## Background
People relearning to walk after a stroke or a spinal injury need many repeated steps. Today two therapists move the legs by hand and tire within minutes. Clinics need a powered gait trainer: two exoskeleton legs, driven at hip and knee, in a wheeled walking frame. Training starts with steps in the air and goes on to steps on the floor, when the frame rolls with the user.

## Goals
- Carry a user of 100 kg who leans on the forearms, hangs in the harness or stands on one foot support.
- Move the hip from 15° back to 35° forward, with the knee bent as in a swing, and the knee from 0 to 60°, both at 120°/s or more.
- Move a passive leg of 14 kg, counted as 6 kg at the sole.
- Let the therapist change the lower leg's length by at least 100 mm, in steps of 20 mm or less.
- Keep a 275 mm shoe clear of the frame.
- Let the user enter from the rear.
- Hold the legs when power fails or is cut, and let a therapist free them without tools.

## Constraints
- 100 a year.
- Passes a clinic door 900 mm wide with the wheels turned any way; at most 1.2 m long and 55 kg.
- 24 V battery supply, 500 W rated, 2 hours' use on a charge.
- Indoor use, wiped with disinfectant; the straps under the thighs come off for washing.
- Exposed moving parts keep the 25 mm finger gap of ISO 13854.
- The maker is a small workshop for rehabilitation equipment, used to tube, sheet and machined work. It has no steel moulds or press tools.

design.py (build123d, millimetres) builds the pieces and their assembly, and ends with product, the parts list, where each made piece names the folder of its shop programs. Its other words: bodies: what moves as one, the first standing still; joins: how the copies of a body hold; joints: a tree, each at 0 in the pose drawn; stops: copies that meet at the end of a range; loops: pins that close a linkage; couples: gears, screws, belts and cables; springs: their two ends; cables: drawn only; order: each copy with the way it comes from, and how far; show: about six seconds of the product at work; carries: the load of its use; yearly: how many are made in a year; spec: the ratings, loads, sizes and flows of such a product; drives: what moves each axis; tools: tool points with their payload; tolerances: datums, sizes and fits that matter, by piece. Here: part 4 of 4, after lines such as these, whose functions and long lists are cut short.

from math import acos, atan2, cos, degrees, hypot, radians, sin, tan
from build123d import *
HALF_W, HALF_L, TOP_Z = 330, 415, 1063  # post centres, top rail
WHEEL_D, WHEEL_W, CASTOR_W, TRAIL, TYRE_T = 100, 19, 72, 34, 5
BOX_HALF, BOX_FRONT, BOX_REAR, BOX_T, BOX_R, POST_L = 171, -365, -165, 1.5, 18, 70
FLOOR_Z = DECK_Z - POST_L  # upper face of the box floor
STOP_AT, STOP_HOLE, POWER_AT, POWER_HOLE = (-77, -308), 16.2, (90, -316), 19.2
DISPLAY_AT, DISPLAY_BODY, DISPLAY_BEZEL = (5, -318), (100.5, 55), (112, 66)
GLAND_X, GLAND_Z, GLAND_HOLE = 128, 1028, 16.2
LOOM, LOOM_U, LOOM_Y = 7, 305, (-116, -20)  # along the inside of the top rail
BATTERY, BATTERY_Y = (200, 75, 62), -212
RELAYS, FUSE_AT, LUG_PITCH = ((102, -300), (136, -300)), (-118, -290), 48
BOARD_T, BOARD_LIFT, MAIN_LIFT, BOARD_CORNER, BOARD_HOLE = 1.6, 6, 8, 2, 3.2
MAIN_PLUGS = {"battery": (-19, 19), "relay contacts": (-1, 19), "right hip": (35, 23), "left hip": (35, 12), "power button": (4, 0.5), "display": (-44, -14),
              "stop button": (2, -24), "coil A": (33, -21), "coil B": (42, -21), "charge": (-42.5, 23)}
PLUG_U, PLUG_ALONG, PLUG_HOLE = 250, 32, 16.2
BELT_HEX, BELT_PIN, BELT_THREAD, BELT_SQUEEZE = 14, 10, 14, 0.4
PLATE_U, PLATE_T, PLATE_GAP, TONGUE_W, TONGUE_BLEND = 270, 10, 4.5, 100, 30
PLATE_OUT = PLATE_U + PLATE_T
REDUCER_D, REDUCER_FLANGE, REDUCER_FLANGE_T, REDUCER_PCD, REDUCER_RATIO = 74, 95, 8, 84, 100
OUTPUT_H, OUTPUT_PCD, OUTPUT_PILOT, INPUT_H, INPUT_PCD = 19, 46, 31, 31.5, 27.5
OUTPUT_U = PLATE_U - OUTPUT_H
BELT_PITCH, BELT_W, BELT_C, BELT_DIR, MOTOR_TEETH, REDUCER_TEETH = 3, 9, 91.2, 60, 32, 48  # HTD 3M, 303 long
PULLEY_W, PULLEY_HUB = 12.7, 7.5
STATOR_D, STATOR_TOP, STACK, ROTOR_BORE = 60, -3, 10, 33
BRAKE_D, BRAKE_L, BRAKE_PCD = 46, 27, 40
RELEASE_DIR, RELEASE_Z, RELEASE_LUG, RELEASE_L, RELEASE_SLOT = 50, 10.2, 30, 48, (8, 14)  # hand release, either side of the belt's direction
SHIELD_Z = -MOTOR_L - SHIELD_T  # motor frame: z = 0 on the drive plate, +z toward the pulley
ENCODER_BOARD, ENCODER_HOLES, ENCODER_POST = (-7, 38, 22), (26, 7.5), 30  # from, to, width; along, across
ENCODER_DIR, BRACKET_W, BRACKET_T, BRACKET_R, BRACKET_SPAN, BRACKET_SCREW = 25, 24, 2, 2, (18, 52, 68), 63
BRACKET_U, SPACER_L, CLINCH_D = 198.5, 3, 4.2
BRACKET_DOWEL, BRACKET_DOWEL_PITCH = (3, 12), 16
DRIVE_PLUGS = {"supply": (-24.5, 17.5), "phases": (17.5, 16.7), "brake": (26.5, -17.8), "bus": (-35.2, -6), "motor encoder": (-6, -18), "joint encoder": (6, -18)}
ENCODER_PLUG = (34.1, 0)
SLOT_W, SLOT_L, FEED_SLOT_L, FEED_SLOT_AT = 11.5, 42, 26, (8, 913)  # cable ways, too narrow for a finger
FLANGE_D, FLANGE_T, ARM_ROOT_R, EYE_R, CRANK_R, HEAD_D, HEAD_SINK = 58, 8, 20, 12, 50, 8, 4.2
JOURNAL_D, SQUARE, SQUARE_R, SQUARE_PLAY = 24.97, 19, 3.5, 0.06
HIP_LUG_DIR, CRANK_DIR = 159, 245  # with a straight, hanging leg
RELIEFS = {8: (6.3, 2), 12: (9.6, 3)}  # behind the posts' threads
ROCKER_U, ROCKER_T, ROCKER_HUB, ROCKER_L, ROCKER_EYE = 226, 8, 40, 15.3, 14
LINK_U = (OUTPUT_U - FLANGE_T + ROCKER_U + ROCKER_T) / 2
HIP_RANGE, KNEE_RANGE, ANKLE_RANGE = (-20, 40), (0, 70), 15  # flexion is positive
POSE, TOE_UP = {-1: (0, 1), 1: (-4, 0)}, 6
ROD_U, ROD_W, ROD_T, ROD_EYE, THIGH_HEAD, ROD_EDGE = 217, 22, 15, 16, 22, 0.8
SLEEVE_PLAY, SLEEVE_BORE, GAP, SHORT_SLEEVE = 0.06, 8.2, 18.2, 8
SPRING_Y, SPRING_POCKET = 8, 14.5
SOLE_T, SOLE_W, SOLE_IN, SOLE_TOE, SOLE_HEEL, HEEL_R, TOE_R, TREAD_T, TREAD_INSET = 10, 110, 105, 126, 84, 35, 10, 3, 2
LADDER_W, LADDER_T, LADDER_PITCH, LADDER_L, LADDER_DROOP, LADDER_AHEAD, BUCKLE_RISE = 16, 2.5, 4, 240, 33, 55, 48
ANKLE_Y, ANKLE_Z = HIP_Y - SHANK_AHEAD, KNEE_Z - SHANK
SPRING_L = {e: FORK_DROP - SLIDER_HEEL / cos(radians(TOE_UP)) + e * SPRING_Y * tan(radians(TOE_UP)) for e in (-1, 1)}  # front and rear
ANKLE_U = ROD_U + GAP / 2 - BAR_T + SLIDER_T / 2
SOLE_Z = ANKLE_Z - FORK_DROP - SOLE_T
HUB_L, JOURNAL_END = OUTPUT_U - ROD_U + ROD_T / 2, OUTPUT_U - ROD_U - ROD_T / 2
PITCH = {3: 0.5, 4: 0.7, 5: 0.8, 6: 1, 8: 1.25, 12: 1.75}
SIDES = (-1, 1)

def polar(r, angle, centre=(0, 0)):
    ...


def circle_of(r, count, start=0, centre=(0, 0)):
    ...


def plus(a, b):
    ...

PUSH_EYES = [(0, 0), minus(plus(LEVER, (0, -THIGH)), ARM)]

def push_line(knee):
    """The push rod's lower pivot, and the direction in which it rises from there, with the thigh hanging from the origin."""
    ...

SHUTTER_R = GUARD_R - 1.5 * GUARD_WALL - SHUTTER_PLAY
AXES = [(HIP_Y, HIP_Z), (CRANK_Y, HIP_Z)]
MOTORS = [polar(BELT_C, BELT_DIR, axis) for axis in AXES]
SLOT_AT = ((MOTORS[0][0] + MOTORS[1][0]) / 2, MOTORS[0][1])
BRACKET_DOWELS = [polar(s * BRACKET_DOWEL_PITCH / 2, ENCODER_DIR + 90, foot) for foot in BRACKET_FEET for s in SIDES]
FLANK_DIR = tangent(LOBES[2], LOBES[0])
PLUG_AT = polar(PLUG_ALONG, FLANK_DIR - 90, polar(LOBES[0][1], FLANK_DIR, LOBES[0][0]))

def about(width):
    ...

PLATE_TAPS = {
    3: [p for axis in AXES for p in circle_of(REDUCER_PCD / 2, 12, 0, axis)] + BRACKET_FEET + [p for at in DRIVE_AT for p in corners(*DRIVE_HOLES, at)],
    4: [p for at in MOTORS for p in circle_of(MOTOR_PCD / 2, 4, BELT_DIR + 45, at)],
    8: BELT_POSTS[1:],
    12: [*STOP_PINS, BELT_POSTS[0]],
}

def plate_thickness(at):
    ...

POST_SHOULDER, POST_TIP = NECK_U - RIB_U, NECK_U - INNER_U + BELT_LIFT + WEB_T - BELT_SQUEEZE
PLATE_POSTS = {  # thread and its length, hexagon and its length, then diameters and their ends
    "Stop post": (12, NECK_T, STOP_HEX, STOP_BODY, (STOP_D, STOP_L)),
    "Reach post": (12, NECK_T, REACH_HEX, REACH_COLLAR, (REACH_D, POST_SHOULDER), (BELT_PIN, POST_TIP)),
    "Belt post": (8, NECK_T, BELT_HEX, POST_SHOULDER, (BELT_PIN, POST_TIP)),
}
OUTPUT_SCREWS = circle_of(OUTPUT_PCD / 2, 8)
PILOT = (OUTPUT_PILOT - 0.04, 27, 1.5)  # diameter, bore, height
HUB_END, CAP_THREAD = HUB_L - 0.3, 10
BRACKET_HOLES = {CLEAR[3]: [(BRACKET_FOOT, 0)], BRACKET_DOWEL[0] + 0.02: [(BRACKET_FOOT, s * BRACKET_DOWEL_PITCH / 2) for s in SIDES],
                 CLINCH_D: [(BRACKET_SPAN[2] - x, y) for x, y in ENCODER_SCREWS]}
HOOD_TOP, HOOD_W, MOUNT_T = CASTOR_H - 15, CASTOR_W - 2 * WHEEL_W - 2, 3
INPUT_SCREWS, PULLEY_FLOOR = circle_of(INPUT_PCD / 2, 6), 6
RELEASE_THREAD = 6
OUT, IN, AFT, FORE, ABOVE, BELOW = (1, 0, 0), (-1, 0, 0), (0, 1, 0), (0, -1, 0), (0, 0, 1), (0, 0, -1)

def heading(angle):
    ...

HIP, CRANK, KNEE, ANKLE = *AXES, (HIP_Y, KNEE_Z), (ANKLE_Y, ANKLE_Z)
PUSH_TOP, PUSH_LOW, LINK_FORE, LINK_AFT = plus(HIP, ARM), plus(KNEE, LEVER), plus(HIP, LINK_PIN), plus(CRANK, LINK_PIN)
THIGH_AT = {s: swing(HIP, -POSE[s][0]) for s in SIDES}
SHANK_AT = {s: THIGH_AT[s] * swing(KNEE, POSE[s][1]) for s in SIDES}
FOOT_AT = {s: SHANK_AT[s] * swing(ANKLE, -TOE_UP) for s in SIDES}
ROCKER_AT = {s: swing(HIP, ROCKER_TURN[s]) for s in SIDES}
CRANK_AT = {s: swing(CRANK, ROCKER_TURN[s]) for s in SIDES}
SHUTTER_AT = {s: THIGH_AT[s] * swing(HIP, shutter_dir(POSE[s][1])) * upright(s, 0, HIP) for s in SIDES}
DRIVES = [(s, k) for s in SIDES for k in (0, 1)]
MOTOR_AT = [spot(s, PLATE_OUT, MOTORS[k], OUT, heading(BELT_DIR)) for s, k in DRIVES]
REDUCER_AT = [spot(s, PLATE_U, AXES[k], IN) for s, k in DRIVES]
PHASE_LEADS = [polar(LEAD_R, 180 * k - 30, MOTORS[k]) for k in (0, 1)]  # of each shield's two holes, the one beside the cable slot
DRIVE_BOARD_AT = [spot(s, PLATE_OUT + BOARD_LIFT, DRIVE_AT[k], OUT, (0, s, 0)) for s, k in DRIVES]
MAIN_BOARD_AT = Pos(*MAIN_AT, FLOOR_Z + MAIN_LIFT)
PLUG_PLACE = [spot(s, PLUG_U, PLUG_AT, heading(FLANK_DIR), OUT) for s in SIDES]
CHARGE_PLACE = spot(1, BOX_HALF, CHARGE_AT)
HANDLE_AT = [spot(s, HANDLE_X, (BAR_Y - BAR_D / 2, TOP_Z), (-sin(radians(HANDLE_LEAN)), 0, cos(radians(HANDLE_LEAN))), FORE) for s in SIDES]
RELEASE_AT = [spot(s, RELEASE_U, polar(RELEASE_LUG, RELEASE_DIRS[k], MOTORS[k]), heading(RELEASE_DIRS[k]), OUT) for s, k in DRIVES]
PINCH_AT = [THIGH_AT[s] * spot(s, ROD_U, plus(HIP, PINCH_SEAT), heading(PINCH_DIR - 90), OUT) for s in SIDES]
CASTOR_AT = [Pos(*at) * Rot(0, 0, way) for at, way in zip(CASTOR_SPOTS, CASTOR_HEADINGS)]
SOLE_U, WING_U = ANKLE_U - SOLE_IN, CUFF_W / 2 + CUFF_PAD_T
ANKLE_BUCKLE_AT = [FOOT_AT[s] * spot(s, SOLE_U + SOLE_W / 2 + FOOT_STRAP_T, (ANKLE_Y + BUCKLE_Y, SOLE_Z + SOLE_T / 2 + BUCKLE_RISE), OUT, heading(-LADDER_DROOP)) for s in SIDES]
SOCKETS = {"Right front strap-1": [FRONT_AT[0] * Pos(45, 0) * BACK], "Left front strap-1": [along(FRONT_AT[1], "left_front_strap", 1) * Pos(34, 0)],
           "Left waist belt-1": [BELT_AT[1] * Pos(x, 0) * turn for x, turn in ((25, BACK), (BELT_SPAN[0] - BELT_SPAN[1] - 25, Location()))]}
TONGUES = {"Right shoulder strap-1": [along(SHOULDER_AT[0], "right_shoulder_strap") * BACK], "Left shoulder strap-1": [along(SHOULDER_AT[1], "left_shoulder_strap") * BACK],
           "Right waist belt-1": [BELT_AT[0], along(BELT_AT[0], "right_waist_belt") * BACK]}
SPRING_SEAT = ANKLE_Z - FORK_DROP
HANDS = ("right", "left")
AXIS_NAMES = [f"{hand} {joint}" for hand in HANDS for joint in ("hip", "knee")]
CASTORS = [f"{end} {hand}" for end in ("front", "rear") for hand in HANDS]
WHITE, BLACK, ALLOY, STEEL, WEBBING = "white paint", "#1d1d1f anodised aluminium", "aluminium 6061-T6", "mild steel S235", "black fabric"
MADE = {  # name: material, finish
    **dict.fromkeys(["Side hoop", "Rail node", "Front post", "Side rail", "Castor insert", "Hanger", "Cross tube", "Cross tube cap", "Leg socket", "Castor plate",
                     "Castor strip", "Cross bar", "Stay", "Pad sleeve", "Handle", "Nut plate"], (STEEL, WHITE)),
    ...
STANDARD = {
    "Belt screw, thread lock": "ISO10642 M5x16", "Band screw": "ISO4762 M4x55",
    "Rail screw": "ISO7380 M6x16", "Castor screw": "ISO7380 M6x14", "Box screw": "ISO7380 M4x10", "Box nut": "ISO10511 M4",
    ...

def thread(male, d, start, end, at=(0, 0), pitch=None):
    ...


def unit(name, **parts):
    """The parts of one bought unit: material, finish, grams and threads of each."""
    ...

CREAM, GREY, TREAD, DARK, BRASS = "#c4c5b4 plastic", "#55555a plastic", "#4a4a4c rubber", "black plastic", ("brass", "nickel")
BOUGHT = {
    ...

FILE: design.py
    **unit("cartridge fuse holder with 50 A fuse, 32 V", Fuse_holder=("PA6", DARK, 18)),
    **unit("emergency stop button 16 mm, 32 mm head, twist release, 2 NC", Emergency_stop_button=("PA6", DARK, 10, thread(True, 16, -10, 0, pitch=1)),
           Emergency_stop_head=("PA6", "#c8202c plastic", 6), Emergency_stop_nut=("PA6", GREY, 2, thread(False, 16, 0, 4, pitch=1))),
    **unit("latching push button 19 mm, 24 V 3 A", Power_button=("stainless steel", "stainless steel", 18, thread(True, 19, -12, 0, pitch=1)),
           Power_button_nut=(*BRASS, 3, thread(False, 19, 0, 3, pitch=1))),
    **unit("serial touch display 3.5 inch, board 100.5 x 55, 5 V 1 W, with adhesive gasket", Display=("glass", "#16181c plastic", 95)),
    **unit("cable gland M16 with lock nut", Cable_gland=("PA6", DARK, 7, thread(True, 16, -9, 0, pitch=1.5)), Cable_gland_nut=("PA6", DARK, 2, thread(False, 16, 0, 4, pitch=1.5))),
    **unit("circular connector GX16, 3 pins, 5 A, panel socket", Charge_socket=(*BRASS, 11, thread(True, 16, -9, 0, pitch=1)),
           Charge_socket_nut=(*BRASS, 2, thread(False, 16, 0, 4, pitch=1))),
    **unit("circular connector M16, keyed, 2 x 20 A and 4 signal pins, panel socket",
           Hip_socket=("brass", DARK, 14, thread(True, 16, -9, 0, pitch=1), thread(True, 15, 2, 8, pitch=1)), Hip_socket_nut=(*BRASS, 2, thread(False, 16, 0, 4, pitch=1))),
    **unit("circular connector M16, keyed, 2 x 20 A and 4 signal pins, locking plug", Hip_plug=("PA6", DARK, 20, thread(False, 15, 2, 8, pitch=1))),
    **unit("tee nut M6 x 9", Tee_nut=("steel", "zinc steel", 4, thread(False, 6, -9, 1.2))),
    **unit("urethane buffer sleeve 13.5 x 22 x 13, 95 Shore A", Stop_buffer=("rubber", "#c98a2b rubber", 3.5)),
    **unit("urethane buffer sleeve 17.5 x 25 x 46, 95 Shore A", Reach_buffer=("rubber", "#c98a2b rubber", 13)),
    **unit("strain wave reducer, hollow unit 20, 100 to 1, 40 N m, bore 21", Reducer_housing=("alloy steel", "grey steel", 938),
           Reducer_output=("bearing steel", "bright steel", 276, *[thread(False, 4, OUTPUT_H, OUTPUT_H - 8, at) for at in OUTPUT_SCREWS]),
           Reducer_input=("alloy steel", "bright steel", 120, *[thread(False, 3, -INPUT_H, 5 - INPUT_H, at) for at in INPUT_SCREWS])),
    **unit("timing pulley HTD 3M, 48 teeth, 9 mm belt, flange mounted", Reducer_pulley=("aluminium 6061", "aluminium", 32)),
    **unit("timing pulley HTD 3M, 32 teeth, 9 mm belt, bore 8, one set screw M4",
           Motor_pulley=("aluminium 6061", "aluminium", 27, {"male": False, "d": 4, "pitch": 0.7, "from": [4, 0, -PULLEY_HUB / 2], "to": [10, 0, -PULLEY_HUB / 2]})),
    **unit("timing belt HTD 3M, 3 mm pitch, 9 wide, endless, 303 long, 101 teeth", Timing_belt=("rubber", "black rubber", 6)),
    **unit("frameless torque motor 60 x 10, bore 33, 0.5 N m at 10 A, 1.4 N m peak, 24 V 200 W, 4000 rpm", Motor_stator=("laminated silicon steel", "steel", 68),
           Motor_winding=("copper, potted", "copper", 35), Motor_rotor=("steel ring with neodymium magnets", "nickel", 54)),
    **unit("spring-applied brake 0.5 N m, 24 V 7 W, bore 8 with flat, 46 x 27, flange, with hand release",
           Brake=("mild steel S235", "zinc steel", 200, *[{"male": False, "d": 5, "pitch": PITCH[5], "from": [*polar(RELEASE_LUG, s * RELEASE_DIR), RELEASE_Z],
                                                           "to": [*polar(RELEASE_LUG - RELEASE_THREAD - 1, s * RELEASE_DIR), RELEASE_Z]} for s in SIDES]),
           Brake_disc=("steel hub with linings", "black steel", 13)),
    **unit("hand lever M5 x 48 with knob, for the brake's release", Release_lever=("steel", "black steel", 9, thread(True, 5, -RELEASE_THREAD, 0))),
    **unit("encoder magnet 5 x 2, neodymium N35H, diametrically magnetised", Encoder_magnet=("neodymium", "nickel", 0.3)),
    **unit("wave spring washer for bearing 608, 21.6 x 17.8 x 0.3, 30 N", Wave_washer=("spring steel", "bright steel", 0.3)),
    **unit("silicone sleeve grommet 4 x 5 x 10", Lead_grommet=("silicone", "black rubber", 0.1)),
    **unit("rubber edge grommet, cut to a slot 11.5 x 42", Motor_lead_grommet=("rubber", "black rubber", 1.5)),
    **unit("rubber edge grommet, cut to a slot 11.5 x 26", Feed_grommet=("rubber", "black rubber", 1)),
    **unit("self-adhesive cable clip 7", Loom_clip=("PA6", "white plastic", 1.5)),
    **unit("composite thrust washer 26 x 44 x 1.5", Thrust_washer=("PTFE-lined bronze", "bronze", 11)),
    **unit("flanged composite bush 25 x 28 x 16.5", Rocker_bush=("PTFE-lined bronze", "bronze", 19)),
    **unit("flanged composite bush 15 x 17 x 9", Ankle_bush=("PTFE-lined bronze", "bronze", 5)),
    **unit("urethane spring 12.5 x 4.5 x 26, 90 Shore A", Ankle_spring=("rubber", "#c98a2b rubber", 3.3)),
    **unit("urethane spring 12.5 x 4.5 x 28, 90 Shore A", Toe_lift_spring=("rubber", "#c98a2b rubber", 3.6)),
    **unit("flanged composite bush 12 x 14 x 7", Link_bush=("PTFE-lined bronze", "bronze", 3.5)),
    **unit("composite bush 18 x 20 x 12", Pivot_bush=("PTFE-lined bronze", "bronze", 5.1)),
    **unit("composite thrust washer 18 x 32 x 1.5", Pivot_thrust_washer=("PTFE-lined bronze", "bronze", 6)),
    "Motor screw": {"bought": "flanged button screw ISO 7380-2 M4 x 14, 10.9", "material": "steel", "finish": "black steel", "grams": 1.8, "threads": [thread(True, 4, -14, 0)]},
    "Link screw, thread lock": {"bought": "flanged button screw ISO 7380-2 M8 x 16, 10.9", "material": "steel", "finish": "black steel", "grams": 11, "threads": [thread(True, 8, -16, 0)]},
    **unit("ratchet buckle for 16 mm ladder straps, with release lever", Foot_buckle=("PA6", DARK, 12)),
    **unit("toothed ladder strap 16 x 2.5 x 180, with hole", Toe_ladder=("TPE", DARK, 8)),
    **unit("toothed ladder strap 16 x 2.5 x 240", Ladder_strap=("TPE", DARK, 11)),
    **unit("three-bar slide buckle 50, steel, 15 kN", Loop_slide=("steel", "black steel", 24)),
    **unit("three-bar slide buckle 50, acetal", Strap_slide=("acetal", DARK, 5)),
    **unit("cam buckle 38", Cuff_buckle=("acetal", DARK, 12)),
    **unit("side-release buckle 50, acetal, socket with adjuster", Harness_buckle=("acetal", DARK, 14)),
    **unit("side-release buckle 50, acetal, tongue", Harness_tongue=("acetal", DARK, 9)),
    **unit("harness buckle 50 with two adjusters, aluminium, 9 kN", Leg_buckle_socket=("aluminium 7075", BLACK, 45), Leg_buckle_tongue=("aluminium 7075", BLACK, 25)),
}
pieces = {
    **{name: {"folder": name.lower().replace(" ", "_"), "material": material, "finish": finish} for name, (material, finish) in MADE.items()},
    **{name: {"bought": size} for name, size in STANDARD.items()},
    **BOUGHT,
}
for name, (d, stud, *_) in PLATE_POSTS.items():
    pieces[name]["threads"] = [thread(True, d, -stud, -RELIEFS[d][1])]
for name in ("Reach post", "Belt post"):
    pieces[name]["threads"] += [thread(False, 5, POST_TIP, POST_TIP - BELT_THREAD)]
for s, name in zip(SIDES, ("Right drive plate", "Left drive plate")):
    pieces[name]["threads"] = [thread(False, d, 0, -s * plate_thickness(at), at) for d, spots in PLATE_TAPS.items() for at in spots]
pieces["Deck stud"]["finish"] = WHITE
pieces["Timing belt"]["flexible"] = pieces["Wave washer"]["flexible"] = True
for name in ("Rail screw", "Castor screw", "Box screw", "Pad screw", "Knee bolt", "Knee nut", "Slider screw", "Ankle bolt", "Ankle nut"):
    pieces[name]["finish"] = "zinc steel"
for name in ("Cheek nut", "Knee dowel", "Strap washer"):
    pieces[name]["finish"] = "blackened steel"


def of(name, k=0, per=1):
    """The copies of a piece that belong to leg, drive or castor k."""
    return [f"{name}-{k * per + i + 1}" for i in range(per)]


def one(name, k=0):
    return f"{name}-{k + 1}"


def handed(name, i):
    return f"{HANDS[i].capitalize()} {name}-1"


def put(copies, way=None, travel=30):
    return {"put": [copies] if isinstance(copies, str) else copies, **({"from": list(way), "travel": travel} if way else {})}


def tied(copy):
    return {"put": [copy], "in_place": "tied"}


def group(name, steps, way=None, travel=30, path=None):
    return [{"group": name, "steps": steps}, {"put": ["@" + name], "path": path} if path else put("@" + name, way, travel)]


def point(at, x=0, y=0, z=0):
    return [round(v, 3) for v in (at * Pos(x, y, z)).position]


def toward(at, x=0, y=0, z=0):
    return [round(b - a, 3) for a, b in zip(point(at), point(at, x, y, z))]


def hinge(name, on, moves, at, axis, **more):
    return {"name": name, "type": "hinge", "on": on, "moves": moves, "at": at, "axis": list(axis), **more}


bodies, joins, joints, loops, couples, stops, springs, drives = {"frame": []}, [], [], [], [], [], [], []

# ---- frame: hoops with the top frame, and the base, are each welded by TIG and then coated
joins += [[a, b, "weld"] for i in (0, 1) for a, b in (
    *[(one(part, i), one(tube, i)) for part in ("Rail node", "Side rail") for tube in ("Side hoop", "Front post")], *[(nut, one("Castor plate", i)) for nut in of("Castor strip", i, 2)],
    (one("Castor insert", i), one("Side hoop", i)), (one("Hanger", i), one("Side hoop", i)), (one("Nut plate", i), one("Hanger", i)),
    (one("Cross tube cap", i), "Cross tube-1"), (one("Leg socket", i), "Cross tube-1"), (one("Castor plate", i), one("Leg socket", i)),
    (one("Handle", i), "Cross bar-1"), (one("Stay", i), one("Handle", i)), (one("Stay", i), one("Front post", i)), ("Cross bar-1", one("Rail node", i)),
    (one("Pad sleeve", 2 * i), "Cross bar-1"), (one("Pad sleeve", 2 * i + 1), one("Stay", i)), *[(nut, one("Leg socket", i)) for nut in of("Weld nut", i, 2)])]
joins += [["Box floor-1", "Box wall-1", "weld"], ["Box floor-1", "Box back-1", "weld"], ["Display-1", "Deck-1", "glue"], ["Battery pad-1", "Battery strap-1", "glue"],
          ["Pad foam-1", "Pad board-1", "glue"], ["Pad cover-1", "Pad board-1", "glue"]]
# the studs are clinched, and the tee nuts' prongs are driven into the board
joins += [[stud, "Deck-1", "press"] for stud in of("Deck stud", 0, 4)] + [[nut, "Pad board-1", "press"] for nut in of("Tee nut", 0, 4)]
joins += [[one(part, i), one("Handle", i), "press"] for i in (0, 1) for part in ("Grip", "Handle plug")]  # the grip is stretched on, the plug holds by its ribs
order = []
for i, s in enumerate(SIDES):
    hoop = [put(one("Side hoop", i)), put(one("Rail node", i), FORE), put(one("Front post", i), FORE), put(one("Side rail", i), BELOW, 600), put(one("Castor insert", i), BELOW),
            *group(f"{HANDS[i]} hanger", [put(one("Hanger", i)), put(one("Nut plate", i), AFT, 120)], (-s, 0, 0))]
    order += group(f"{HANDS[i]} hoop", hoop, (s, 0, 0) if i else None)
    if i == 0:
        top = [put("Cross bar-1")]
        for j, t in enumerate(SIDES):
            top += [put(one("Handle", j), FORE), put(one("Stay", j), (t, 0, 0))]
        order += group("top frame", [*top, put(of("Pad sleeve", 0, 4), ABOVE, 40)], OUT)
castor_plates = [step for i in (0, 1) for step in group(f"{HANDS[i]} castor plate", [put(one("Castor plate", i)), put(of("Castor strip", i, 2), ABOVE)], BELOW)]
order += group("base", [put("Cross tube-1"), put(of("Leg socket", 0, 2), ABOVE, 100), put("Cross tube cap-1", IN), put("Cross tube cap-2", OUT),
                        *castor_plates, put(of("Weld nut", 0, 4), AFT)], BELOW, 150)
order += [put(of("Socket screw", 0, 4), AFT, 55), *[put(one(part, i), (s, 0, 0)) for i, s in enumerate(SIDES) for part in ("Rivet nut", "Rail screw")]]
joins += [[one("Rivet nut", i), one("Front post", i), "crimp"] for i in (0, 1)]

# ---- castors
for k, (name, at) in enumerate(zip(CASTORS, CASTOR_AT)):
    end, i = name.split()[0].capitalize(), k % 2
    pedals = [one("Castor brake pedal", i), one("Castor steering pedal", i)] if k < 2 else [one("Rear castor pedal", i)]
    bodies[f"{name} castor"] = [one(f"{end} castor hood", i), *pedals]
    bodies[f"{name} wheels"] = [one(f"{end} castor wheels", i), one(f"{end} castor discs", i)]
    joints += [hinge(f"{name} swivel", "frame", f"{name} castor", point(at, z=HOOD_TOP), ABOVE),
               hinge(f"{name} wheel", f"{name} castor", f"{name} wheels", point(at, TRAIL, 0, WHEEL_D / 2), toward(at, y=1))]
    order += [put([one(f"{end} castor mount", i), *bodies[f"{name} castor"], *bodies[f"{name} wheels"]], BELOW)]
order += [put(of("Castor screw", 0, 8), BELOW, 15)]


def motor_steps(k, out, inn):
    rotor = [put(one("Motor shaft", k)), put(one("Motor rotor", k), inn, 60), put([one("Front bearing inner", k), one("Front bearing outer", k)], out, 35),
             put([one("Rear bearing inner", k), one("Rear bearing outer", k)], inn, 40), put(one("Encoder magnet", k), inn)]
    return [put(one("Motor housing", k)), put([one("Motor stator", k), *of("Motor winding", k, 2)], inn), *group(f"{AXIS_NAMES[k]} rotor", rotor, inn, 65),
            put(one("Wave washer", k), inn, 35), put(one("End shield", k), inn, 40), put(of("Shield screw", k, 4), inn), put(one("Lead grommet", k), inn, 12),
            put([one("Brake", k), one("Brake disc", k)], inn), put(of("Brake screw", k, 3), inn, 40), put(of("Encoder standoff", k, 2), inn),
            put(one("Motor pulley", k), out), put(one("Pulley set screw, thread lock", k), heading(BELT_DIR), 20)]


def bushed(name, rod, parts, ways):
    return name, [put(rod), *[put(part, way) for part, way in zip(parts, ways)]]


# ---- hips and legs
for i, s in enumerate(SIDES):
    hand, out, inn = HANDS[i], (s, 0, 0), (-s, 0, 0)
    flexed, bent = POSE[s]
    down, up, aft = toward(FOOT_AT[s], z=-1), toward(FOOT_AT[s], z=1), toward(SHANK_AT[s], y=1)
    bushes, thrusts, link_bushes, ankle_bushes = of("Pivot bush", i, 3), of("Pivot thrust washer", i, 6), of("Link bush", i, 2), of("Ankle bush", i, 2)
    sleeves, ankle_springs = [*of("Pivot sleeve", i, 2), one("Pivot sleeve", 4 + i)], [one("Ankle spring", i), one("Toe lift spring", i)]
    washers = [*of("Pivot washer", i, 2), one("Push rod washer", i), one("Pivot washer", 4 + i)]
    link_pins = [[one(part, 2 * i + j) for part in ("Link sleeve", "Link screw, thread lock")] for j in (0, 1)]
    outputs = [[one("Reducer output", k), *of("Output screw, thread lock", k, 8), one("Encoder magnet", 4 + k)] for k in (2 * i, 2 * i + 1)]
    grommets, dowels = [one("Motor lead grommet", i), one("Feed grommet", i)], [*of("Hanger dowel", i, 2), *of("Bracket dowel", i, 4)]
    buffered, buffers = [*of("Stop post", i, 2), one("Reach post", i)], [*of("Stop buffer", i, 2), one("Reach buffer", i)]
    bindings, foot_buckles = [one(part, i) for part in ("Toe strap", "Toe ladder", "Ankle strap", "Buckle strap")], [one("Foot buckle", i), one("Foot buckle", 2 + i)]
    plate, rocker, hub, crank = handed("drive plate", i), handed("rocker", i), one("Hip hub", i), one("Knee crank", i)
    thigh, push, link, slider, pad = one("Thigh rod", i), one("Push rod", i), one("Knee link", i), one("Shank slider", i), one("Cuff pad", i)
    bodies.update({
        f"{hand} thigh": [thigh, bushes[0], *thrusts[:2], hub, *outputs[0], one("Pinch screw, thread lock", i), one("Hub cap", i), *of("Cap screw, thread lock", i, 2),
                          handed("slot guard", i), *of("Guard screw", i, 2)],
        f"{hand} shutter": [handed("shutter", i)],
        f"{hand} shank": [one("Shank bar", i), *of("Knee cheek", i, 2), *sleeves[:2], *washers[:2], *of("Knee bolt", i, 2), *of("Knee nut", i, 2), *of("Cheek bolt", i, 2),
                          *of("Cheek nut", i, 2), one("Knee dowel", i), slider, *ankle_bushes, *of("Slider washer", i, 2), *of("Slider screw", i, 2), *of("Cuff screw", i, 2),
                          one("Cuff bracket", i), one("Cuff shell", i), pad, *of("Cuff strap", i, 2), *of("Cuff buckle", i, 2)],
        f"{hand} foot": [*[one(part, i) for part in ("Foot plate", "Ankle fork", "Ankle bolt", "Ankle nut", "Ankle sleeve", "Ladder strap")], *bindings, *of("Foot tread", i, 2),
                         washers[3], *of("Foot screw, thread lock", i, 4), *of("Strap washer", i, 4), *of("Strap screw", i, 4), *foot_buckles, *ankle_springs],
        f"{hand} rocker": [rocker, one("Rocker bush", i), one("Thrust washer", i), *link_pins[0], sleeves[2], washers[2], one("Push rod screw, thread lock", i)],
        f"{hand} push rod": [push, *bushes[1:], *thrusts[2:]],
        f"{hand} link": [link, *link_bushes],
        f"{hand} crank": [crank, *outputs[1], one("Magnet post", i), *link_pins[1]],
    })
    # The hip flexes fully with the knee bent, as in the swing of a step; with a straighter knee the reach post stops it sooner.
    joints += [
        hinge(f"{hand} hip", "frame", f"{hand} thigh", [s * ROD_U, *HIP], IN, range=[a - flexed for a in HIP_RANGE], after={f"{hand} knee": 55}),
        hinge(f"{hand} knee", f"{hand} thigh", f"{hand} shank", point(THIGH_AT[s], s * ROD_U, *KNEE), OUT, range=[a - bent for a in KNEE_RANGE], after={f"{hand} hip": 0}),
        hinge(f"{hand} ankle", f"{hand} shank", f"{hand} foot", point(SHANK_AT[s], s * ANKLE_U, *ANKLE), IN, range=[e * ANKLE_RANGE - TOE_UP for e in SIDES]),
        hinge(f"{hand} rocker", f"{hand} thigh", f"{hand} rocker", [s * (ROCKER_U + ROCKER_L / 2), *HIP], OUT),
        hinge(f"{hand} push rod", f"{hand} rocker", f"{hand} push rod", point(ROCKER_AT[s], s * ROD_U, *PUSH_TOP), OUT),
        hinge(f"{hand} link", f"{hand} rocker", f"{hand} link", point(ROCKER_AT[s], s * LINK_U, *LINK_FORE), OUT),
        hinge(f"{hand} crank", "frame", f"{hand} crank", [s * OUTPUT_U, *CRANK], OUT),
        hinge(f"{hand} shutter", f"{hand} thigh", f"{hand} shutter", [s * ROD_U, *HIP], OUT),
    ]
    loops += [{"between": [f"{hand} push rod", f"{hand} shank"], "at": point(SHANK_AT[s], s * ROD_U, *PUSH_LOW), "axis": OUT},
              {"between": [f"{hand} link", f"{hand} crank"], "at": point(CRANK_AT[s], s * LINK_U, *LINK_AFT), "axis": OUT},
              {"between": [f"{hand} push rod", f"{hand} shutter"], "type": "slot", "at": point(SHUTTER_AT[s], SHUTTER_R, 0, s * ROD_U), "axis": OUT,
               "along": heading(push_line(bent)[1] - flexed)}]
    stops += [{"joint": f"{hand} knee", "at": a - bent, "between": [thigh, other]} for a, other in zip(KNEE_RANGE, (one("Shank bar", i), push))]
    stops += [{"joint": f"{hand} ankle", "at": e * ANKLE_RANGE - TOE_UP, "between": [slider, one("Ankle fork", i)]} for e in SIDES]
    springs += [{"copy": spring, "from": [f"{hand} foot", point(FOOT_AT[s], s * ANKLE_U, ANKLE_Y + e * SPRING_Y, SPRING_SEAT)],
                 "to": [f"{hand} shank", point(FOOT_AT[s], s * ANKLE_U, ANKLE_Y + e * SPRING_Y, SPRING_SEAT + SPRING_L[e])]} for spring, e in zip(ankle_springs, SIDES)]
    joins += [[bush, rod, "press"] for bush, rod in zip([*bushes, *link_bushes, *ankle_bushes, one("Rocker bush", i)], [thigh, push, push, link, link, slider, slider, rocker])]
    joins += [[thrust, rod, "glue"] for thrust, rod in zip(thrusts, [thigh] * 2 + [push] * 4)]  # by their backs
    joins += [[a, b, "press"] for a, b in zip(buffers, buffered)] + [[one("Knee dowel", i), one("Shank bar", i), "press"]] + [[pin, plate, "press"] for pin in dowels]
    joins += [[grommet, plate, "glue"] for grommet in grommets] + [[one("Loom clip", i), one("Side hoop", i), "glue"], [thigh, hub, "clamp"]]
    joins += [[insert, handed("outer cover", i), "press"] for insert in of("Cover insert", i, 4)]  # knurled and heat-set
    joins += [[one("Magnet post", i), crank, "press"], [outputs[0][-1], one("Hub cap", i), "glue"], [outputs[1][-1], one("Magnet post", i), "glue"],
              [one("Cover inlay", i), handed("outer cover", i), "glue"], *[[tread, one("Foot plate", i), "glue"] for tread in of("Foot tread", i, 2)],
              [pad, one("Cuff shell", i), "glue"], [foot_buckles[0], bindings[0], "sew"], [foot_buckles[0], bindings[1], "clamp"],
              [one("Ladder strap", i), bindings[2], "sew"], [foot_buckles[1], bindings[3], "sew"], [foot_buckles[1], one("Ladder strap", i), "clamp"]]
    for strap, cam in zip(of("Cuff strap", i, 2), of("Cuff buckle", i, 2)):
        joins += [[strap, pad, "sew"], [cam, pad, "sew"], [cam, strap, "clamp"]]

    unit_steps = [put(plate), put(dowels, out), put([*buffered, one("Belt post", i)], inn), put(buffers, inn, 80), put(grommets, out)]
    encoders = []
    for k, driver, flange in ((2 * i, f"{hand} hip", hub), (2 * i + 1, f"{hand} crank", crank)):
        axis = AXIS_NAMES[k]
        bodies[f"{axis} input"] = [one("Reducer input", k), one("Reducer pulley", k), *of("Pulley screw, thread lock", k, 6)]
        bodies[f"{axis} rotor"] = [one(part, k) for part in ("Motor shaft", "Motor rotor", "Front bearing inner", "Rear bearing inner", "Brake disc", "Encoder magnet",
                                                             "Motor pulley", "Pulley set screw, thread lock")]
        joints += [hinge(f"{axis} input", "frame", f"{axis} input", point(REDUCER_AT[k]), OUT if k % 2 else IN),
                   hinge(f"{axis} rotor", "frame", f"{axis} rotor", point(MOTOR_AT[k]), OUT if k % 2 else IN)]
        couples += [{"follows": f"{axis} input", "drive": driver, "ratio": -REDUCER_RATIO, "between": [one("Reducer input", k), one("Reducer output", k)], "unit": True},
                    {"follows": f"{axis} rotor", "drive": f"{axis} input", "between": [one("Motor pulley", k), one("Reducer pulley", k)], "belt": one("Timing belt", k)}]
        # Belt and reducer, 150 to 1, pass two thirds of the torque: 40 N m takes 0.4 N m and 8 A of the motor, and the peak 0.8 N m and 16 A.
        # The reducer bears 40 N m, and 82 at the peak. The knee's linkage passes this on one to one at mid range, times 1.26 when straight and times 0.79 when fully bent.
        drives += [{"joint": axis, "by": [one("Motor stator", k), one("Motor rotor", k)], "rated": 40, "peak": 80, "speed": 160, "brake": True,
                    **({"with": f"{hand} hip"} if k % 2 else {})}]
        joins += [[one("Motor stator", k), one("Motor housing", k), "glue"], [one("Motor rotor", k), one("Motor shaft", k), "glue"],
                  [one("Front bearing inner", k), one("Motor shaft", k), "press"], [one("Rear bearing inner", k), one("Motor shaft", k), "press"],
                  [one("Encoder magnet", k), one("Motor shaft", k), "glue"], [one("Lead grommet", k), one("End shield", k), "press"],
                  *[[post, one("Encoder bracket", k), "press"] for post in of("Bracket standoff", k, 2)]]  # the standoffs are clinched
        unit_steps += [  # the belt is laid round the large pulley and slid on to the small one; the motor is then drawn back in its slots
            put([one(f"Reducer {part}", k) for part in ("housing", "output", "input")], inn, 50), put(of("Reducer screw", k, 12), inn),
            put(one("Reducer pulley", k), out), put(of("Pulley screw, thread lock", k, 6), out), *group(f"{axis} motor", motor_steps(k, out, inn), out, 80),
            {"put": [one("Timing belt", k)], "in_place": "wound"}, put(of("Motor screw", k, 4), out), put(one("Encoder board", k), inn), put(of("Encoder screw", k, 2), inn),
            put(of("Drive standoff", k, 4), out), put(one("Servo drive board", k), out), put(of("Drive board screw", k, 4), out), put(flange, inn), put(of("Output screw, thread lock", k, 8), inn)]
        encoders += [*group(f"{axis} encoder", [put(one("Encoder bracket", k)), put(of("Bracket standoff", k, 2), inn), put(one("Encoder board", 4 + k), out),
                                                put(of("Encoder screw", 4 + k, 2), out)], inn, 75), put(one("Bracket screw", k), inn, 75)]
    unit_steps += [put(one("Magnet post", i), inn), put(outputs[1][-1], inn), put(one("Thrust washer", i), inn, 40),
                   *group(f"{hand} rocker", [put(rocker), put(one("Rocker bush", i), inn), *group(*bushed(f"{hand} link", link, link_bushes, (inn, out)), out),
                                             *[put(c, out) for c in link_pins[0]]], inn, 40), *[put(c, inn) for c in link_pins[1]]]
    order += group(f"{hand} hip unit", unit_steps, path=[[-s * 50, 0, 0], [0, 600, 0]]) + [put(of("Hanger screw", i, 4), inn)]
    plug_way = toward(PLUG_PLACE[i], z=1)
    order += group(f"{hand} band", [put(handed("housing band", i)), put(one("Hip socket", i), plug_way), put(one("Hip socket nut", i), [-v for v in plug_way], 15)], inn, 105)
    order += [put(one("Release lever", k), toward(RELEASE_AT[k], z=1), 50) for k in (2 * i, 2 * i + 1)]
    order += [*group(*bushed(f"{hand} thigh", thigh, [bushes[0], *thrusts[:2]], (inn, inn, out)), inn, 45), put(one("Hub cap", i), inn), put(of("Cap screw, thread lock", i, 2), inn),
              {"put": [one("Pinch screw, thread lock", i)], "path": [toward(PINCH_AT[i], z=28), [-s * 40, 0, 0]]}, put(outputs[0][-1], inn),
              *group(*bushed(f"{hand} push rod", push, [bushes[1:], thrusts[2::2], thrusts[3::2]], (inn, inn, out)), inn, 45),
              put(sleeves[2], inn), put(washers[2], inn), put(one("Push rod screw, thread lock", i), inn, 35),
              put(handed("shutter", i), inn), put(handed("slot guard", i), inn), put(of("Guard screw", i, 2), inn), *encoders, put(sleeves[:2], out)]
    # the cheeks close on the sleeves from the sides
    order += group(f"{hand} shank", [put(one("Shank bar", i)), put(one("Knee dowel", i), inn), put(one("Knee cheek", 2 * i + 1), out), put(of("Cheek bolt", i, 2), out, 50)], out, 50)
    order += [put(one("Knee cheek", 2 * i), inn), put(of("Knee bolt", i, 2), inn, 50), put(washers[:2], out), put(of("Knee nut", i, 2), out),
              put(one("Cuff bracket", i), inn), put(of("Cheek nut", i, 2), inn),
              *group(*bushed(f"{hand} slider", slider, ankle_bushes, (inn, out)), inn, 25), put(of("Slider washer", i, 2), out), put(of("Slider screw", i, 2), out)]
    # the fork is bolted on without load; the foot plate's screws then squeeze the springs
    order += [put(one("Ankle sleeve", i), out), put(one("Ankle fork", i), down, 40), put(washers[3], out), put(one("Ankle bolt", i), out, 55), put(one("Ankle nut", i), inn, 20),
              put(ankle_springs, down)]
    foot = [put(one("Foot plate", i)), put(one("Foot tread", 2 * i), up), put(one("Foot tread", 2 * i + 1), down)]
    for strap, way, k in zip(bindings, (inn, out, inn, out), range(4 * i, 4 * i + 4)):
        foot += [put(strap, up, 150), put(one("Strap washer", k), way, 15), put(one("Strap screw", k), way, 15)]
    foot += [put(foot_buckles[0], inn, 70), put(one("Ladder strap", i), out, 15), put(foot_buckles[1], toward(ANKLE_BUCKLE_AT[i], x=1), LADDER_L)]
    cuff = [put(pad)]
    for strap, cam in zip(of("Cuff strap", i, 2), of("Cuff buckle", i, 2)):
        cuff += [tied(strap), {"put": [cam], "along": strap}]
    order += [*group(f"{hand} foot", foot, down), put(of("Foot screw, thread lock", i, 4), down), put(one("Cuff shell", i), aft, 120), put(of("Cuff screw", i, 2), aft),
              *group(f"{hand} cuff", cuff, aft, 150)]
    order += group(f"{hand} outer cover", [put(handed("outer cover", i)), put(of("Cover insert", i, 4), inn), put(one("Cover inlay", i), out)], out, 45)
    order += [put(one("Band screw", i), inn, 100), put(handed("inner cover", i), inn, 50)]
    order += [put(of("Cover screw", i, 3), inn, 100), put(one("Hip plug", i), plug_way, 15), put(one("Loom clip", i), inn)]

# ---- control box, pad and harness
order += group("deck", [put("Deck-1"), put(of("Deck stud", 0, 4), ABOVE), put(["Emergency stop button-1", "Emergency stop head-1"], ABOVE, 35), put("Emergency stop nut-1", BELOW),
                        put("Power button-1", ABOVE), put("Power button nut-1", BELOW), put("Display-1", ABOVE)], path=[[0, 0, 40], [0, 600, 0]])
order += group("pad", [put("Pad board-1"), put(of("Tee nut", 0, 4), ABOVE), put("Pad foam-1", ABOVE), put("Pad cover-1", ABOVE, 70)], ABOVE)
order += [put(of("Pad screw", 0, 4), BELOW, 50), put(of("Box post", 0, 4), BELOW)]
order += group("box", [put("Box floor-1"), put("Box wall-1", FORE), put("Box back-1", AFT), put(of("Cable gland", 0, 2), AFT), put(of("Cable gland nut", 0, 2), FORE, 12),
                       put("Charge socket-1", OUT), put("Charge socket nut-1", IN, 15), put(of("Controller standoff", 0, 4), ABOVE, 80), put(of("Controller screw", 0, 4), BELOW),
                       put("Controller board-1", ABOVE, 80), put(of("Controller screw", 1, 4), ABOVE, 80), put(["Battery-1", *of("Main relay", 0, 2), "Fuse holder-1"], ABOVE, 80),
                       *group("battery strap", [put("Battery strap-1"), put("Battery pad-1", BELOW, 70)], ABOVE, 80),
                       put(of("Box screw", 0, 12)[4:], BELOW), put(of("Box nut", 0, 8), ABOVE, 80)], BELOW, 80)
order += [put(of("Box screw", 0, 4), BELOW)]
order += [put(one(part, i), toward(HANDLE_AT[i], z=1), travel) for i in (0, 1) for part, travel in (("Grip", 110), ("Handle plug", 20))]
# Each loop is sewn to its two straps on the bench, and buckled round its rail.
for i, s in enumerate(SIDES):
    inn, sling = (-s, 0, 0), handed("leg strap", i)
    for j, (end, carrier, upper) in enumerate((("front", one("Drop strap", i), handed("front strap", i)), ("rear", one("Rear strap", i), handed("shoulder strap", i)))):
        loop, slide = one("Rail loop", 2 * i + j), one("Loop slide", 2 * i + j)
        socket, tongue = one("Leg buckle socket", 2 * j + i), one("Leg buckle tongue", 2 * j + i)
        joins += [[carrier, loop, "sew"], [upper, loop, "sew"], [slide, loop, "clamp"], [socket, carrier, "clamp"], [tongue, sling, "clamp"]]
        order += [{"group": f"{HANDS[i]} {end} loop", "steps": [put(loop), tied(carrier), tied(upper)]}, tied(f"@{HANDS[i]} {end} loop"),
                  {"put": [slide], "along": loop}, {"put": [socket, tongue], "along": carrier}]
    joins += [[one("Strap slide", i), handed("front strap", i), "clamp"]]
    order += [tied(sling), {"put": [one("Strap slide", i)], "along": handed("front strap", i)},
              put(handed("waist belt", i), inn, 10), put(one("Belt plate", i), ABOVE, 55), put(of("Belt screw, thread lock", i, 2), inn)]
for part, ends, join in (("Harness buckle", SOCKETS, "clamp"), ("Harness tongue", TONGUES, "sew")):
    for k, strap in enumerate(strap for strap, places in ends.items() for _ in places):
        joins += [[one(part, k), strap, join]]
        order += [{"put": [one(part, k)], "along": strap}]

# ---- wiring
# +BATT     battery, 25.2 V and 50 A, through the 50 A fuse to the controller board. The peak is 42 A: 10 A into each drive, 1.2 A of brakes, and the logic
# +24V      +BATT through two relays in series, then a 20 A fuse for each hip unit. A 33 ohm resistor charges the drives before the relays close
# V_LOGIC   +BATT through a 1.1 A fuse and the power button. Each relay's coil hangs on it by its own contact of the stop button, so either cuts all four drives;
#           at each start the controller closes them one by one and reads +24V, to find a welded one
# CHARGE    the socket, 29.4 V and 1.5 A, through a 2 A fuse and a diode on the controller board to +BATT; its pins are dead without a charger
# +5V, +3V3 from V_LOGIC on the controller board, 1 A: display, buzzer, controller
# +12V, +3V3 from +24V on each servo drive board, 1 A and 0.5 A: gate drivers; its controller and two encoders
# Each motor has its own servo drive board: bridge to the motor by the phase lead, 16 A at the peak; brake output (0.3 A, with a 0.5 A fuse) by the brake lead; and an SPI input each
# for the motor's and the joint's encoder. A loom takes +24V (2 x 2.5 mm2) and CAN to each hip socket; from there a supply and a bus lead go to each board.
# Without power the brakes hold the legs; the levers on the housings free them.
POWER, PHASES, COIL, SIGNAL, WIRE = 4.5, 4, 3, 2.5, 1.6  # in mm2: 6 or 2 x 1.5; 3 x 1.5; 2 x 0.5; up to 6 x 0.08; 0.5
CABLE_BEND, CONTACT_Z = 3.6, BOARD_T + 4  # bend radius in diameters; where a core ends in its plug


def cable(d, colour, *points):
    """A cable on the frame, straight between the points and bent at each; none crosses a joint."""
    points = [Vector(*p) for p in points]
    ways = [(b - a).normalized() for a, b in zip(points, points[1:])]
    through, r = [(points[0], ways[0])], CABLE_BEND * d
    for p, a, b in zip(points[1:], ways, ways[1:]):
        half = radians(a.get_angle(b)) / 2
        through += [(p - a * r * tan(half), a), (p + (b - a).normalized() * (r / cos(half) - r), (a + b).normalized()), (p + b * r * tan(half), b)]
    through += [(points[-1], ways[-1])]
    return {"d": d, "finish": f"{colour} rubber", "through": [["frame", [round(v, 2) for v in p], [round(v, 3) for v in way]] for p, way in through]}


def to_controller(plug, height, pin=0):
    """Comes down into a plug of the controller board from a height over its underside."""
    x, y = MAIN_PLUGS[plug]
    return [point(MAIN_BOARD_AT, x + pin, y, z) for z in (height, CONTACT_Z)]


def in_box(at, *heights, x=0, y=0):
    return [(at[0] + x, at[1] + y, FLOOR_Z + z) for z in heights]


XT60_PIN, XA_PIN, TAB_X, BATTERY_FACE = 3.6, 1.25, 8, BATTERY_Y - BATTERY[1] / 2
cables = [
    cable(POWER, "red", *in_box((-85, BATTERY_FACE), 34), *in_box((-85, BATTERY_FACE - 17), 34), *in_box(FUSE_AT, 50, 26, x=-TAB_X)),
    cable(POWER, "red", *in_box(FUSE_AT, 26, 46, x=TAB_X), *in_box((-50, -300), 36), *to_controller("battery", 28, XT60_PIN)),
    cable(POWER, "black", *in_box((-30, BATTERY_FACE), 32), *in_box((-30, BATTERY_FACE - 17), 32), *to_controller("battery", 24, -XT60_PIN)),
    cable(POWER, "red", *in_box(RELAYS[0], 34, 53, y=TAB_X), *in_box((70, -284), 50), *to_controller("relay contacts", 40, XT60_PIN)),
    cable(POWER, "red", *in_box(RELAYS[0], 34, 52, y=-TAB_X), *in_box(RELAYS[1], 52, 34, y=-TAB_X)),
    cable(POWER, "red", *in_box(RELAYS[1], 34, 64, y=TAB_X), *in_box((70, -275), 56), *to_controller("relay contacts", 46, -XT60_PIN)),
    *[cable(COIL, "grey", *in_box(at, z, y=-15), *in_box(at, z, y=-33), *to_controller(plug, z + 4)) for at, plug, z in zip(RELAYS, ("coil A", "coil B"), (22, 16))],
    # the deck's leads lie in loops, so that the box can be lowered and unplugged
    *[cable(WIRE, "yellow", *in_box(STOP_AT, 42.5, 28 - pin, x=-pin), *[p for y in (-322, -352) for p in in_box((-132, y), 28 - pin)], *in_box((-50, -352), 28 - pin),
            *to_controller("stop button", 20 - pin, -pin)) for pin in (-3, -1, 1, 3)],
    *[cable(WIRE, "red", *in_box(POWER_AT, 44.5, 32 - pin, x=3 * pin), *[p for y in (-322, -352) for p in in_box((132, y), 32 - pin)], *in_box((40, -352), 36 - pin),
            *to_controller("power button", 28 - pin, -pin * XA_PIN)) for pin in (-1, 1)],
    cable(SIGNAL, "grey", *in_box(DISPLAY_AT, 60.5, 48, x=-20), *[p for y in (-325, -350) for p in in_box((60, y), 50)], *in_box((-25, -350), 44), *to_controller("display", 32)),
    cable(COIL, "red", point(CHARGE_PLACE, z=-14), point(CHARGE_PLACE, z=-BOX_HALF - 20), *to_controller("charge", 20)),
]
PAST_BATTERY = {-1: [(-10, -260, 1055), (-GLAND_X, -260, 1060)], 1: [(GLAND_X, -262, 1052)]}
LEAD_LEVEL = {"joint encoder": 304.5, "motor encoder": 307, "brake": 309.5, "bus": 301, "phases": 312.5, "supply": 313.5}  # over the boards
for i, s in enumerate(SIDES):
    cables += [cable(LOOM, "black", *to_controller(f"{HANDS[i]} hip", 34)[::-1], *PAST_BATTERY[s], *[(s * GLAND_X, y, GLAND_Z) for y in (BATTERY_Y, LOOM_Y[0])],
                     *[(s * LOOM_U, y, TOP_Z) for y in LOOM_Y], point(PLUG_PLACE[i], z=75), point(PLUG_PLACE[i], z=40))]
for n, (s, k) in enumerate(DRIVES):
    def at(u, *spots):
        return [(s * u, *p) for p in spots]

    def to_drive(plug, *spots):
        """Over the drive plate at the lead's level, and down into its plug."""
        return [*at(LEAD_LEVEL[plug], *spots), *[point(DRIVE_BOARD_AT[n], *DRIVE_PLUGS[plug], z) for z in (LEAD_LEVEL[plug] - PLATE_OUT - BOARD_LIFT, CONTACT_Z)]]

    def through_slot(plug, u, aside, up, low=788, dip=3):
        """From a lead's level on the motors' side, through the drive plate and down between the reducers."""
        slot, lane = plus(SLOT_AT, (aside, up)), 106 + 5 * k - dip / 2
        return [*at(u, slot), *at(LEAD_LEVEL[plug] - dip, slot, (lane, 850)), *to_drive(plug, (lane, low))]

    def from_socket(plug, across, lane):
        """From the hip socket through the drive plate's front slot."""
        u, window = PLUG_U + 2.5 - 5 * k, plus(FEED_SLOT_AT, (2.5 - 5 * k, across))
        start = polar(across, FLANK_DIR + 90, PLUG_AT)
        return [*at(u, polar(-13, FLANK_DIR, start), window), *to_drive(plug, window, lane)]

    motor, joint, lead, facing = MOTORS[k], AXES[k], PHASE_LEADS[k], 180 * k
    winding_u, brake_u = PLATE_OUT + STATOR_TOP - STACK - 4.5, PLATE_OUT + SHIELD_Z - BRAKE_L + 5
    encoder_u = PLATE_OUT + SHIELD_Z - ENCODER_POST + 1.5, BRACKET_U + SPACER_L + BOARD_T + 1.5
    turn = polar(47, ENCODER_DIR, joint)
    cables += [
        cable(PHASES, "orange", *at(winding_u, lead), *at(230, lead), *through_slot("phases", 230, 3 - 3 * k, 30 * k - 15, 816, 16 - 16 * k)),
        cable(COIL, "grey", *at(brake_u, polar(BRAKE_D / 2, facing, motor)), *through_slot("brake", brake_u, -3, 10 - 4 * k)),
        cable(SIGNAL, "blue", *at(encoder_u[0], polar(ENCODER_PLUG[0], BELT_DIR, motor), polar(53, BELT_DIR, motor), *[(180, 966)] * k),
              *through_slot("motor encoder", encoder_u[0], -3, 2 - 4 * k)),
        cable(SIGNAL, "blue", *at(encoder_u[1], polar(ENCODER_PLUG[0], ENCODER_DIR, joint), turn, polar(25, ENCODER_DIR + 90, turn)),
              *through_slot("joint encoder", encoder_u[1], -3, -6 - 4 * k)),
        cable(POWER, "red", *from_socket("supply", 3.5, (-4 - 6 * k, 782 - 10 * k))),
        cable(SIGNAL, "green", *from_socket("bus", -4, (-4 - 6 * k, 790 - 23 * k))),
    ]

# Hip, knee and ankle at heel strike, three times in stance, at toe-off and three times in swing. In stance the floor sets the ankle, in swing its springs do.
# With the longest shank the swinging shoe clears the floor by 20 and the cross tube by 90, and the horn stays 5 degrees off its buffer.
LIMP_FOOT = 3
GAIT = [(11, 4, LIMP_FOOT), (5, 4, -1), (-3, 2, 5), (-12, 2, 14), (-19, 30, LIMP_FOOT), (0, 64, LIMP_FOOT), (28, 66, LIMP_FOOT), (31, 42, LIMP_FOOT)]


def stride(k):
    """An eighth of the gait cycle; the left leg is half a cycle behind the right."""
    move = {}
    for i, s in enumerate(SIDES):
        hip, knee, ankle = GAIT[(k + i * len(GAIT) // 2) % len(GAIT)]
        move.update({f"{HANDS[i]} hip": hip - POSE[s][0], f"{HANDS[i]} knee": knee - POSE[s][1], f"{HANDS[i]} ankle": ankle - TOE_UP})
    return {"move": move, "seconds": 0.6}


def across_eye(centre, seat, face, *features, r=ROD_EYE - 3):
    """Holds the length between the two faces round a pivot."""
    at = polar(r, 0, centre)
    return {"general": "ISO 2768-mK", "datums": [[*at, seat]], "features": [{"at": [*at, face], "place": 0.05}, *features]}


product = {
    "name": "Lower limb rehabilitation exoskeleton in a walking frame",
    "yearly": 100,
    "pieces": pieces,
    "bodies": bodies,
    "joins": joins,
    "joints": joints,
    "loops": loops,
    "couples": couples,
    "stops": stops,
    "springs": springs,
    "drives": drives,
    # 6 kg at the foot loads the hip as a passive leg of 14 kg does at its centre of mass
    "tools": [{"on": one("Foot plate", i), "at": point(FOOT_AT[s], s * SOLE_U, ANKLE_Y, SOLE_Z + SOLE_T), "payload_kg": 6} for i, s in enumerate(SIDES)],
    # a user of 100 kg leans on the pad, stands on one foot plate, or hangs in the leg straps
    "carries": [{"on": on, "newtons": 1000} for on in (["Pad cover-1"], ["Foot plate-1"], [handed("leg strap", i) for i in (0, 1)])],
    "cables": cables,
    "tolerances": {  # the square that drives the thigh, the rocker's journal, the rods' end play, and the dowels that centre the joints' encoders
        "Hip hub": {"general": "ISO 2768-mK", "datums": [[0, OUTPUT_PCD / 2 + 4, 0], [0, PILOT[0] / 2, -0.5]],
                    "features": [{"at": [*p, HUB_END - 5], "place": 0.015} for p in circle_of((SQUARE - SQUARE_PLAY) / 2, 4)]
                    + [{"at": [0, JOURNAL_D / 2, (FLANGE_T + JOURNAL_END) / 2], "size": "h6", "ra": 0.4}]},
        "Thigh rod": across_eye((0, 0), *about(ROD_T), *[{"at": [*p, 0], "place": 0.015} for p in circle_of(SQUARE / 2, 4, HIP_LUG_DIR)], r=THIGH_HEAD - 3),
        "Push rod": across_eye(PUSH_EYES[1], *about(ROD_T)),
        "Pivot sleeve": across_eye((0, 0), 0, GAP, r=SLEEVE_BORE / 2 + 2),
        **{name: {"general": "ISO 2768-mK", "features": [{"at": [*p, z], "position": 0.04} for p in spots]}
           for name, spots, z in (("Right drive plate", BRACKET_DOWELS, PLATE_T / 2), ("Left drive plate", BRACKET_DOWELS, -PLATE_T / 2),
                                  ("Encoder bracket", BRACKET_HOLES[BRACKET_DOWEL[0] + 0.02], 0))},
    },
    "order": order,
    "show": [stride(k) for k in range(11)],
    "spec": {"grams": 47000, "volts": 24, "watts": 500, "run_hours": 2},
}
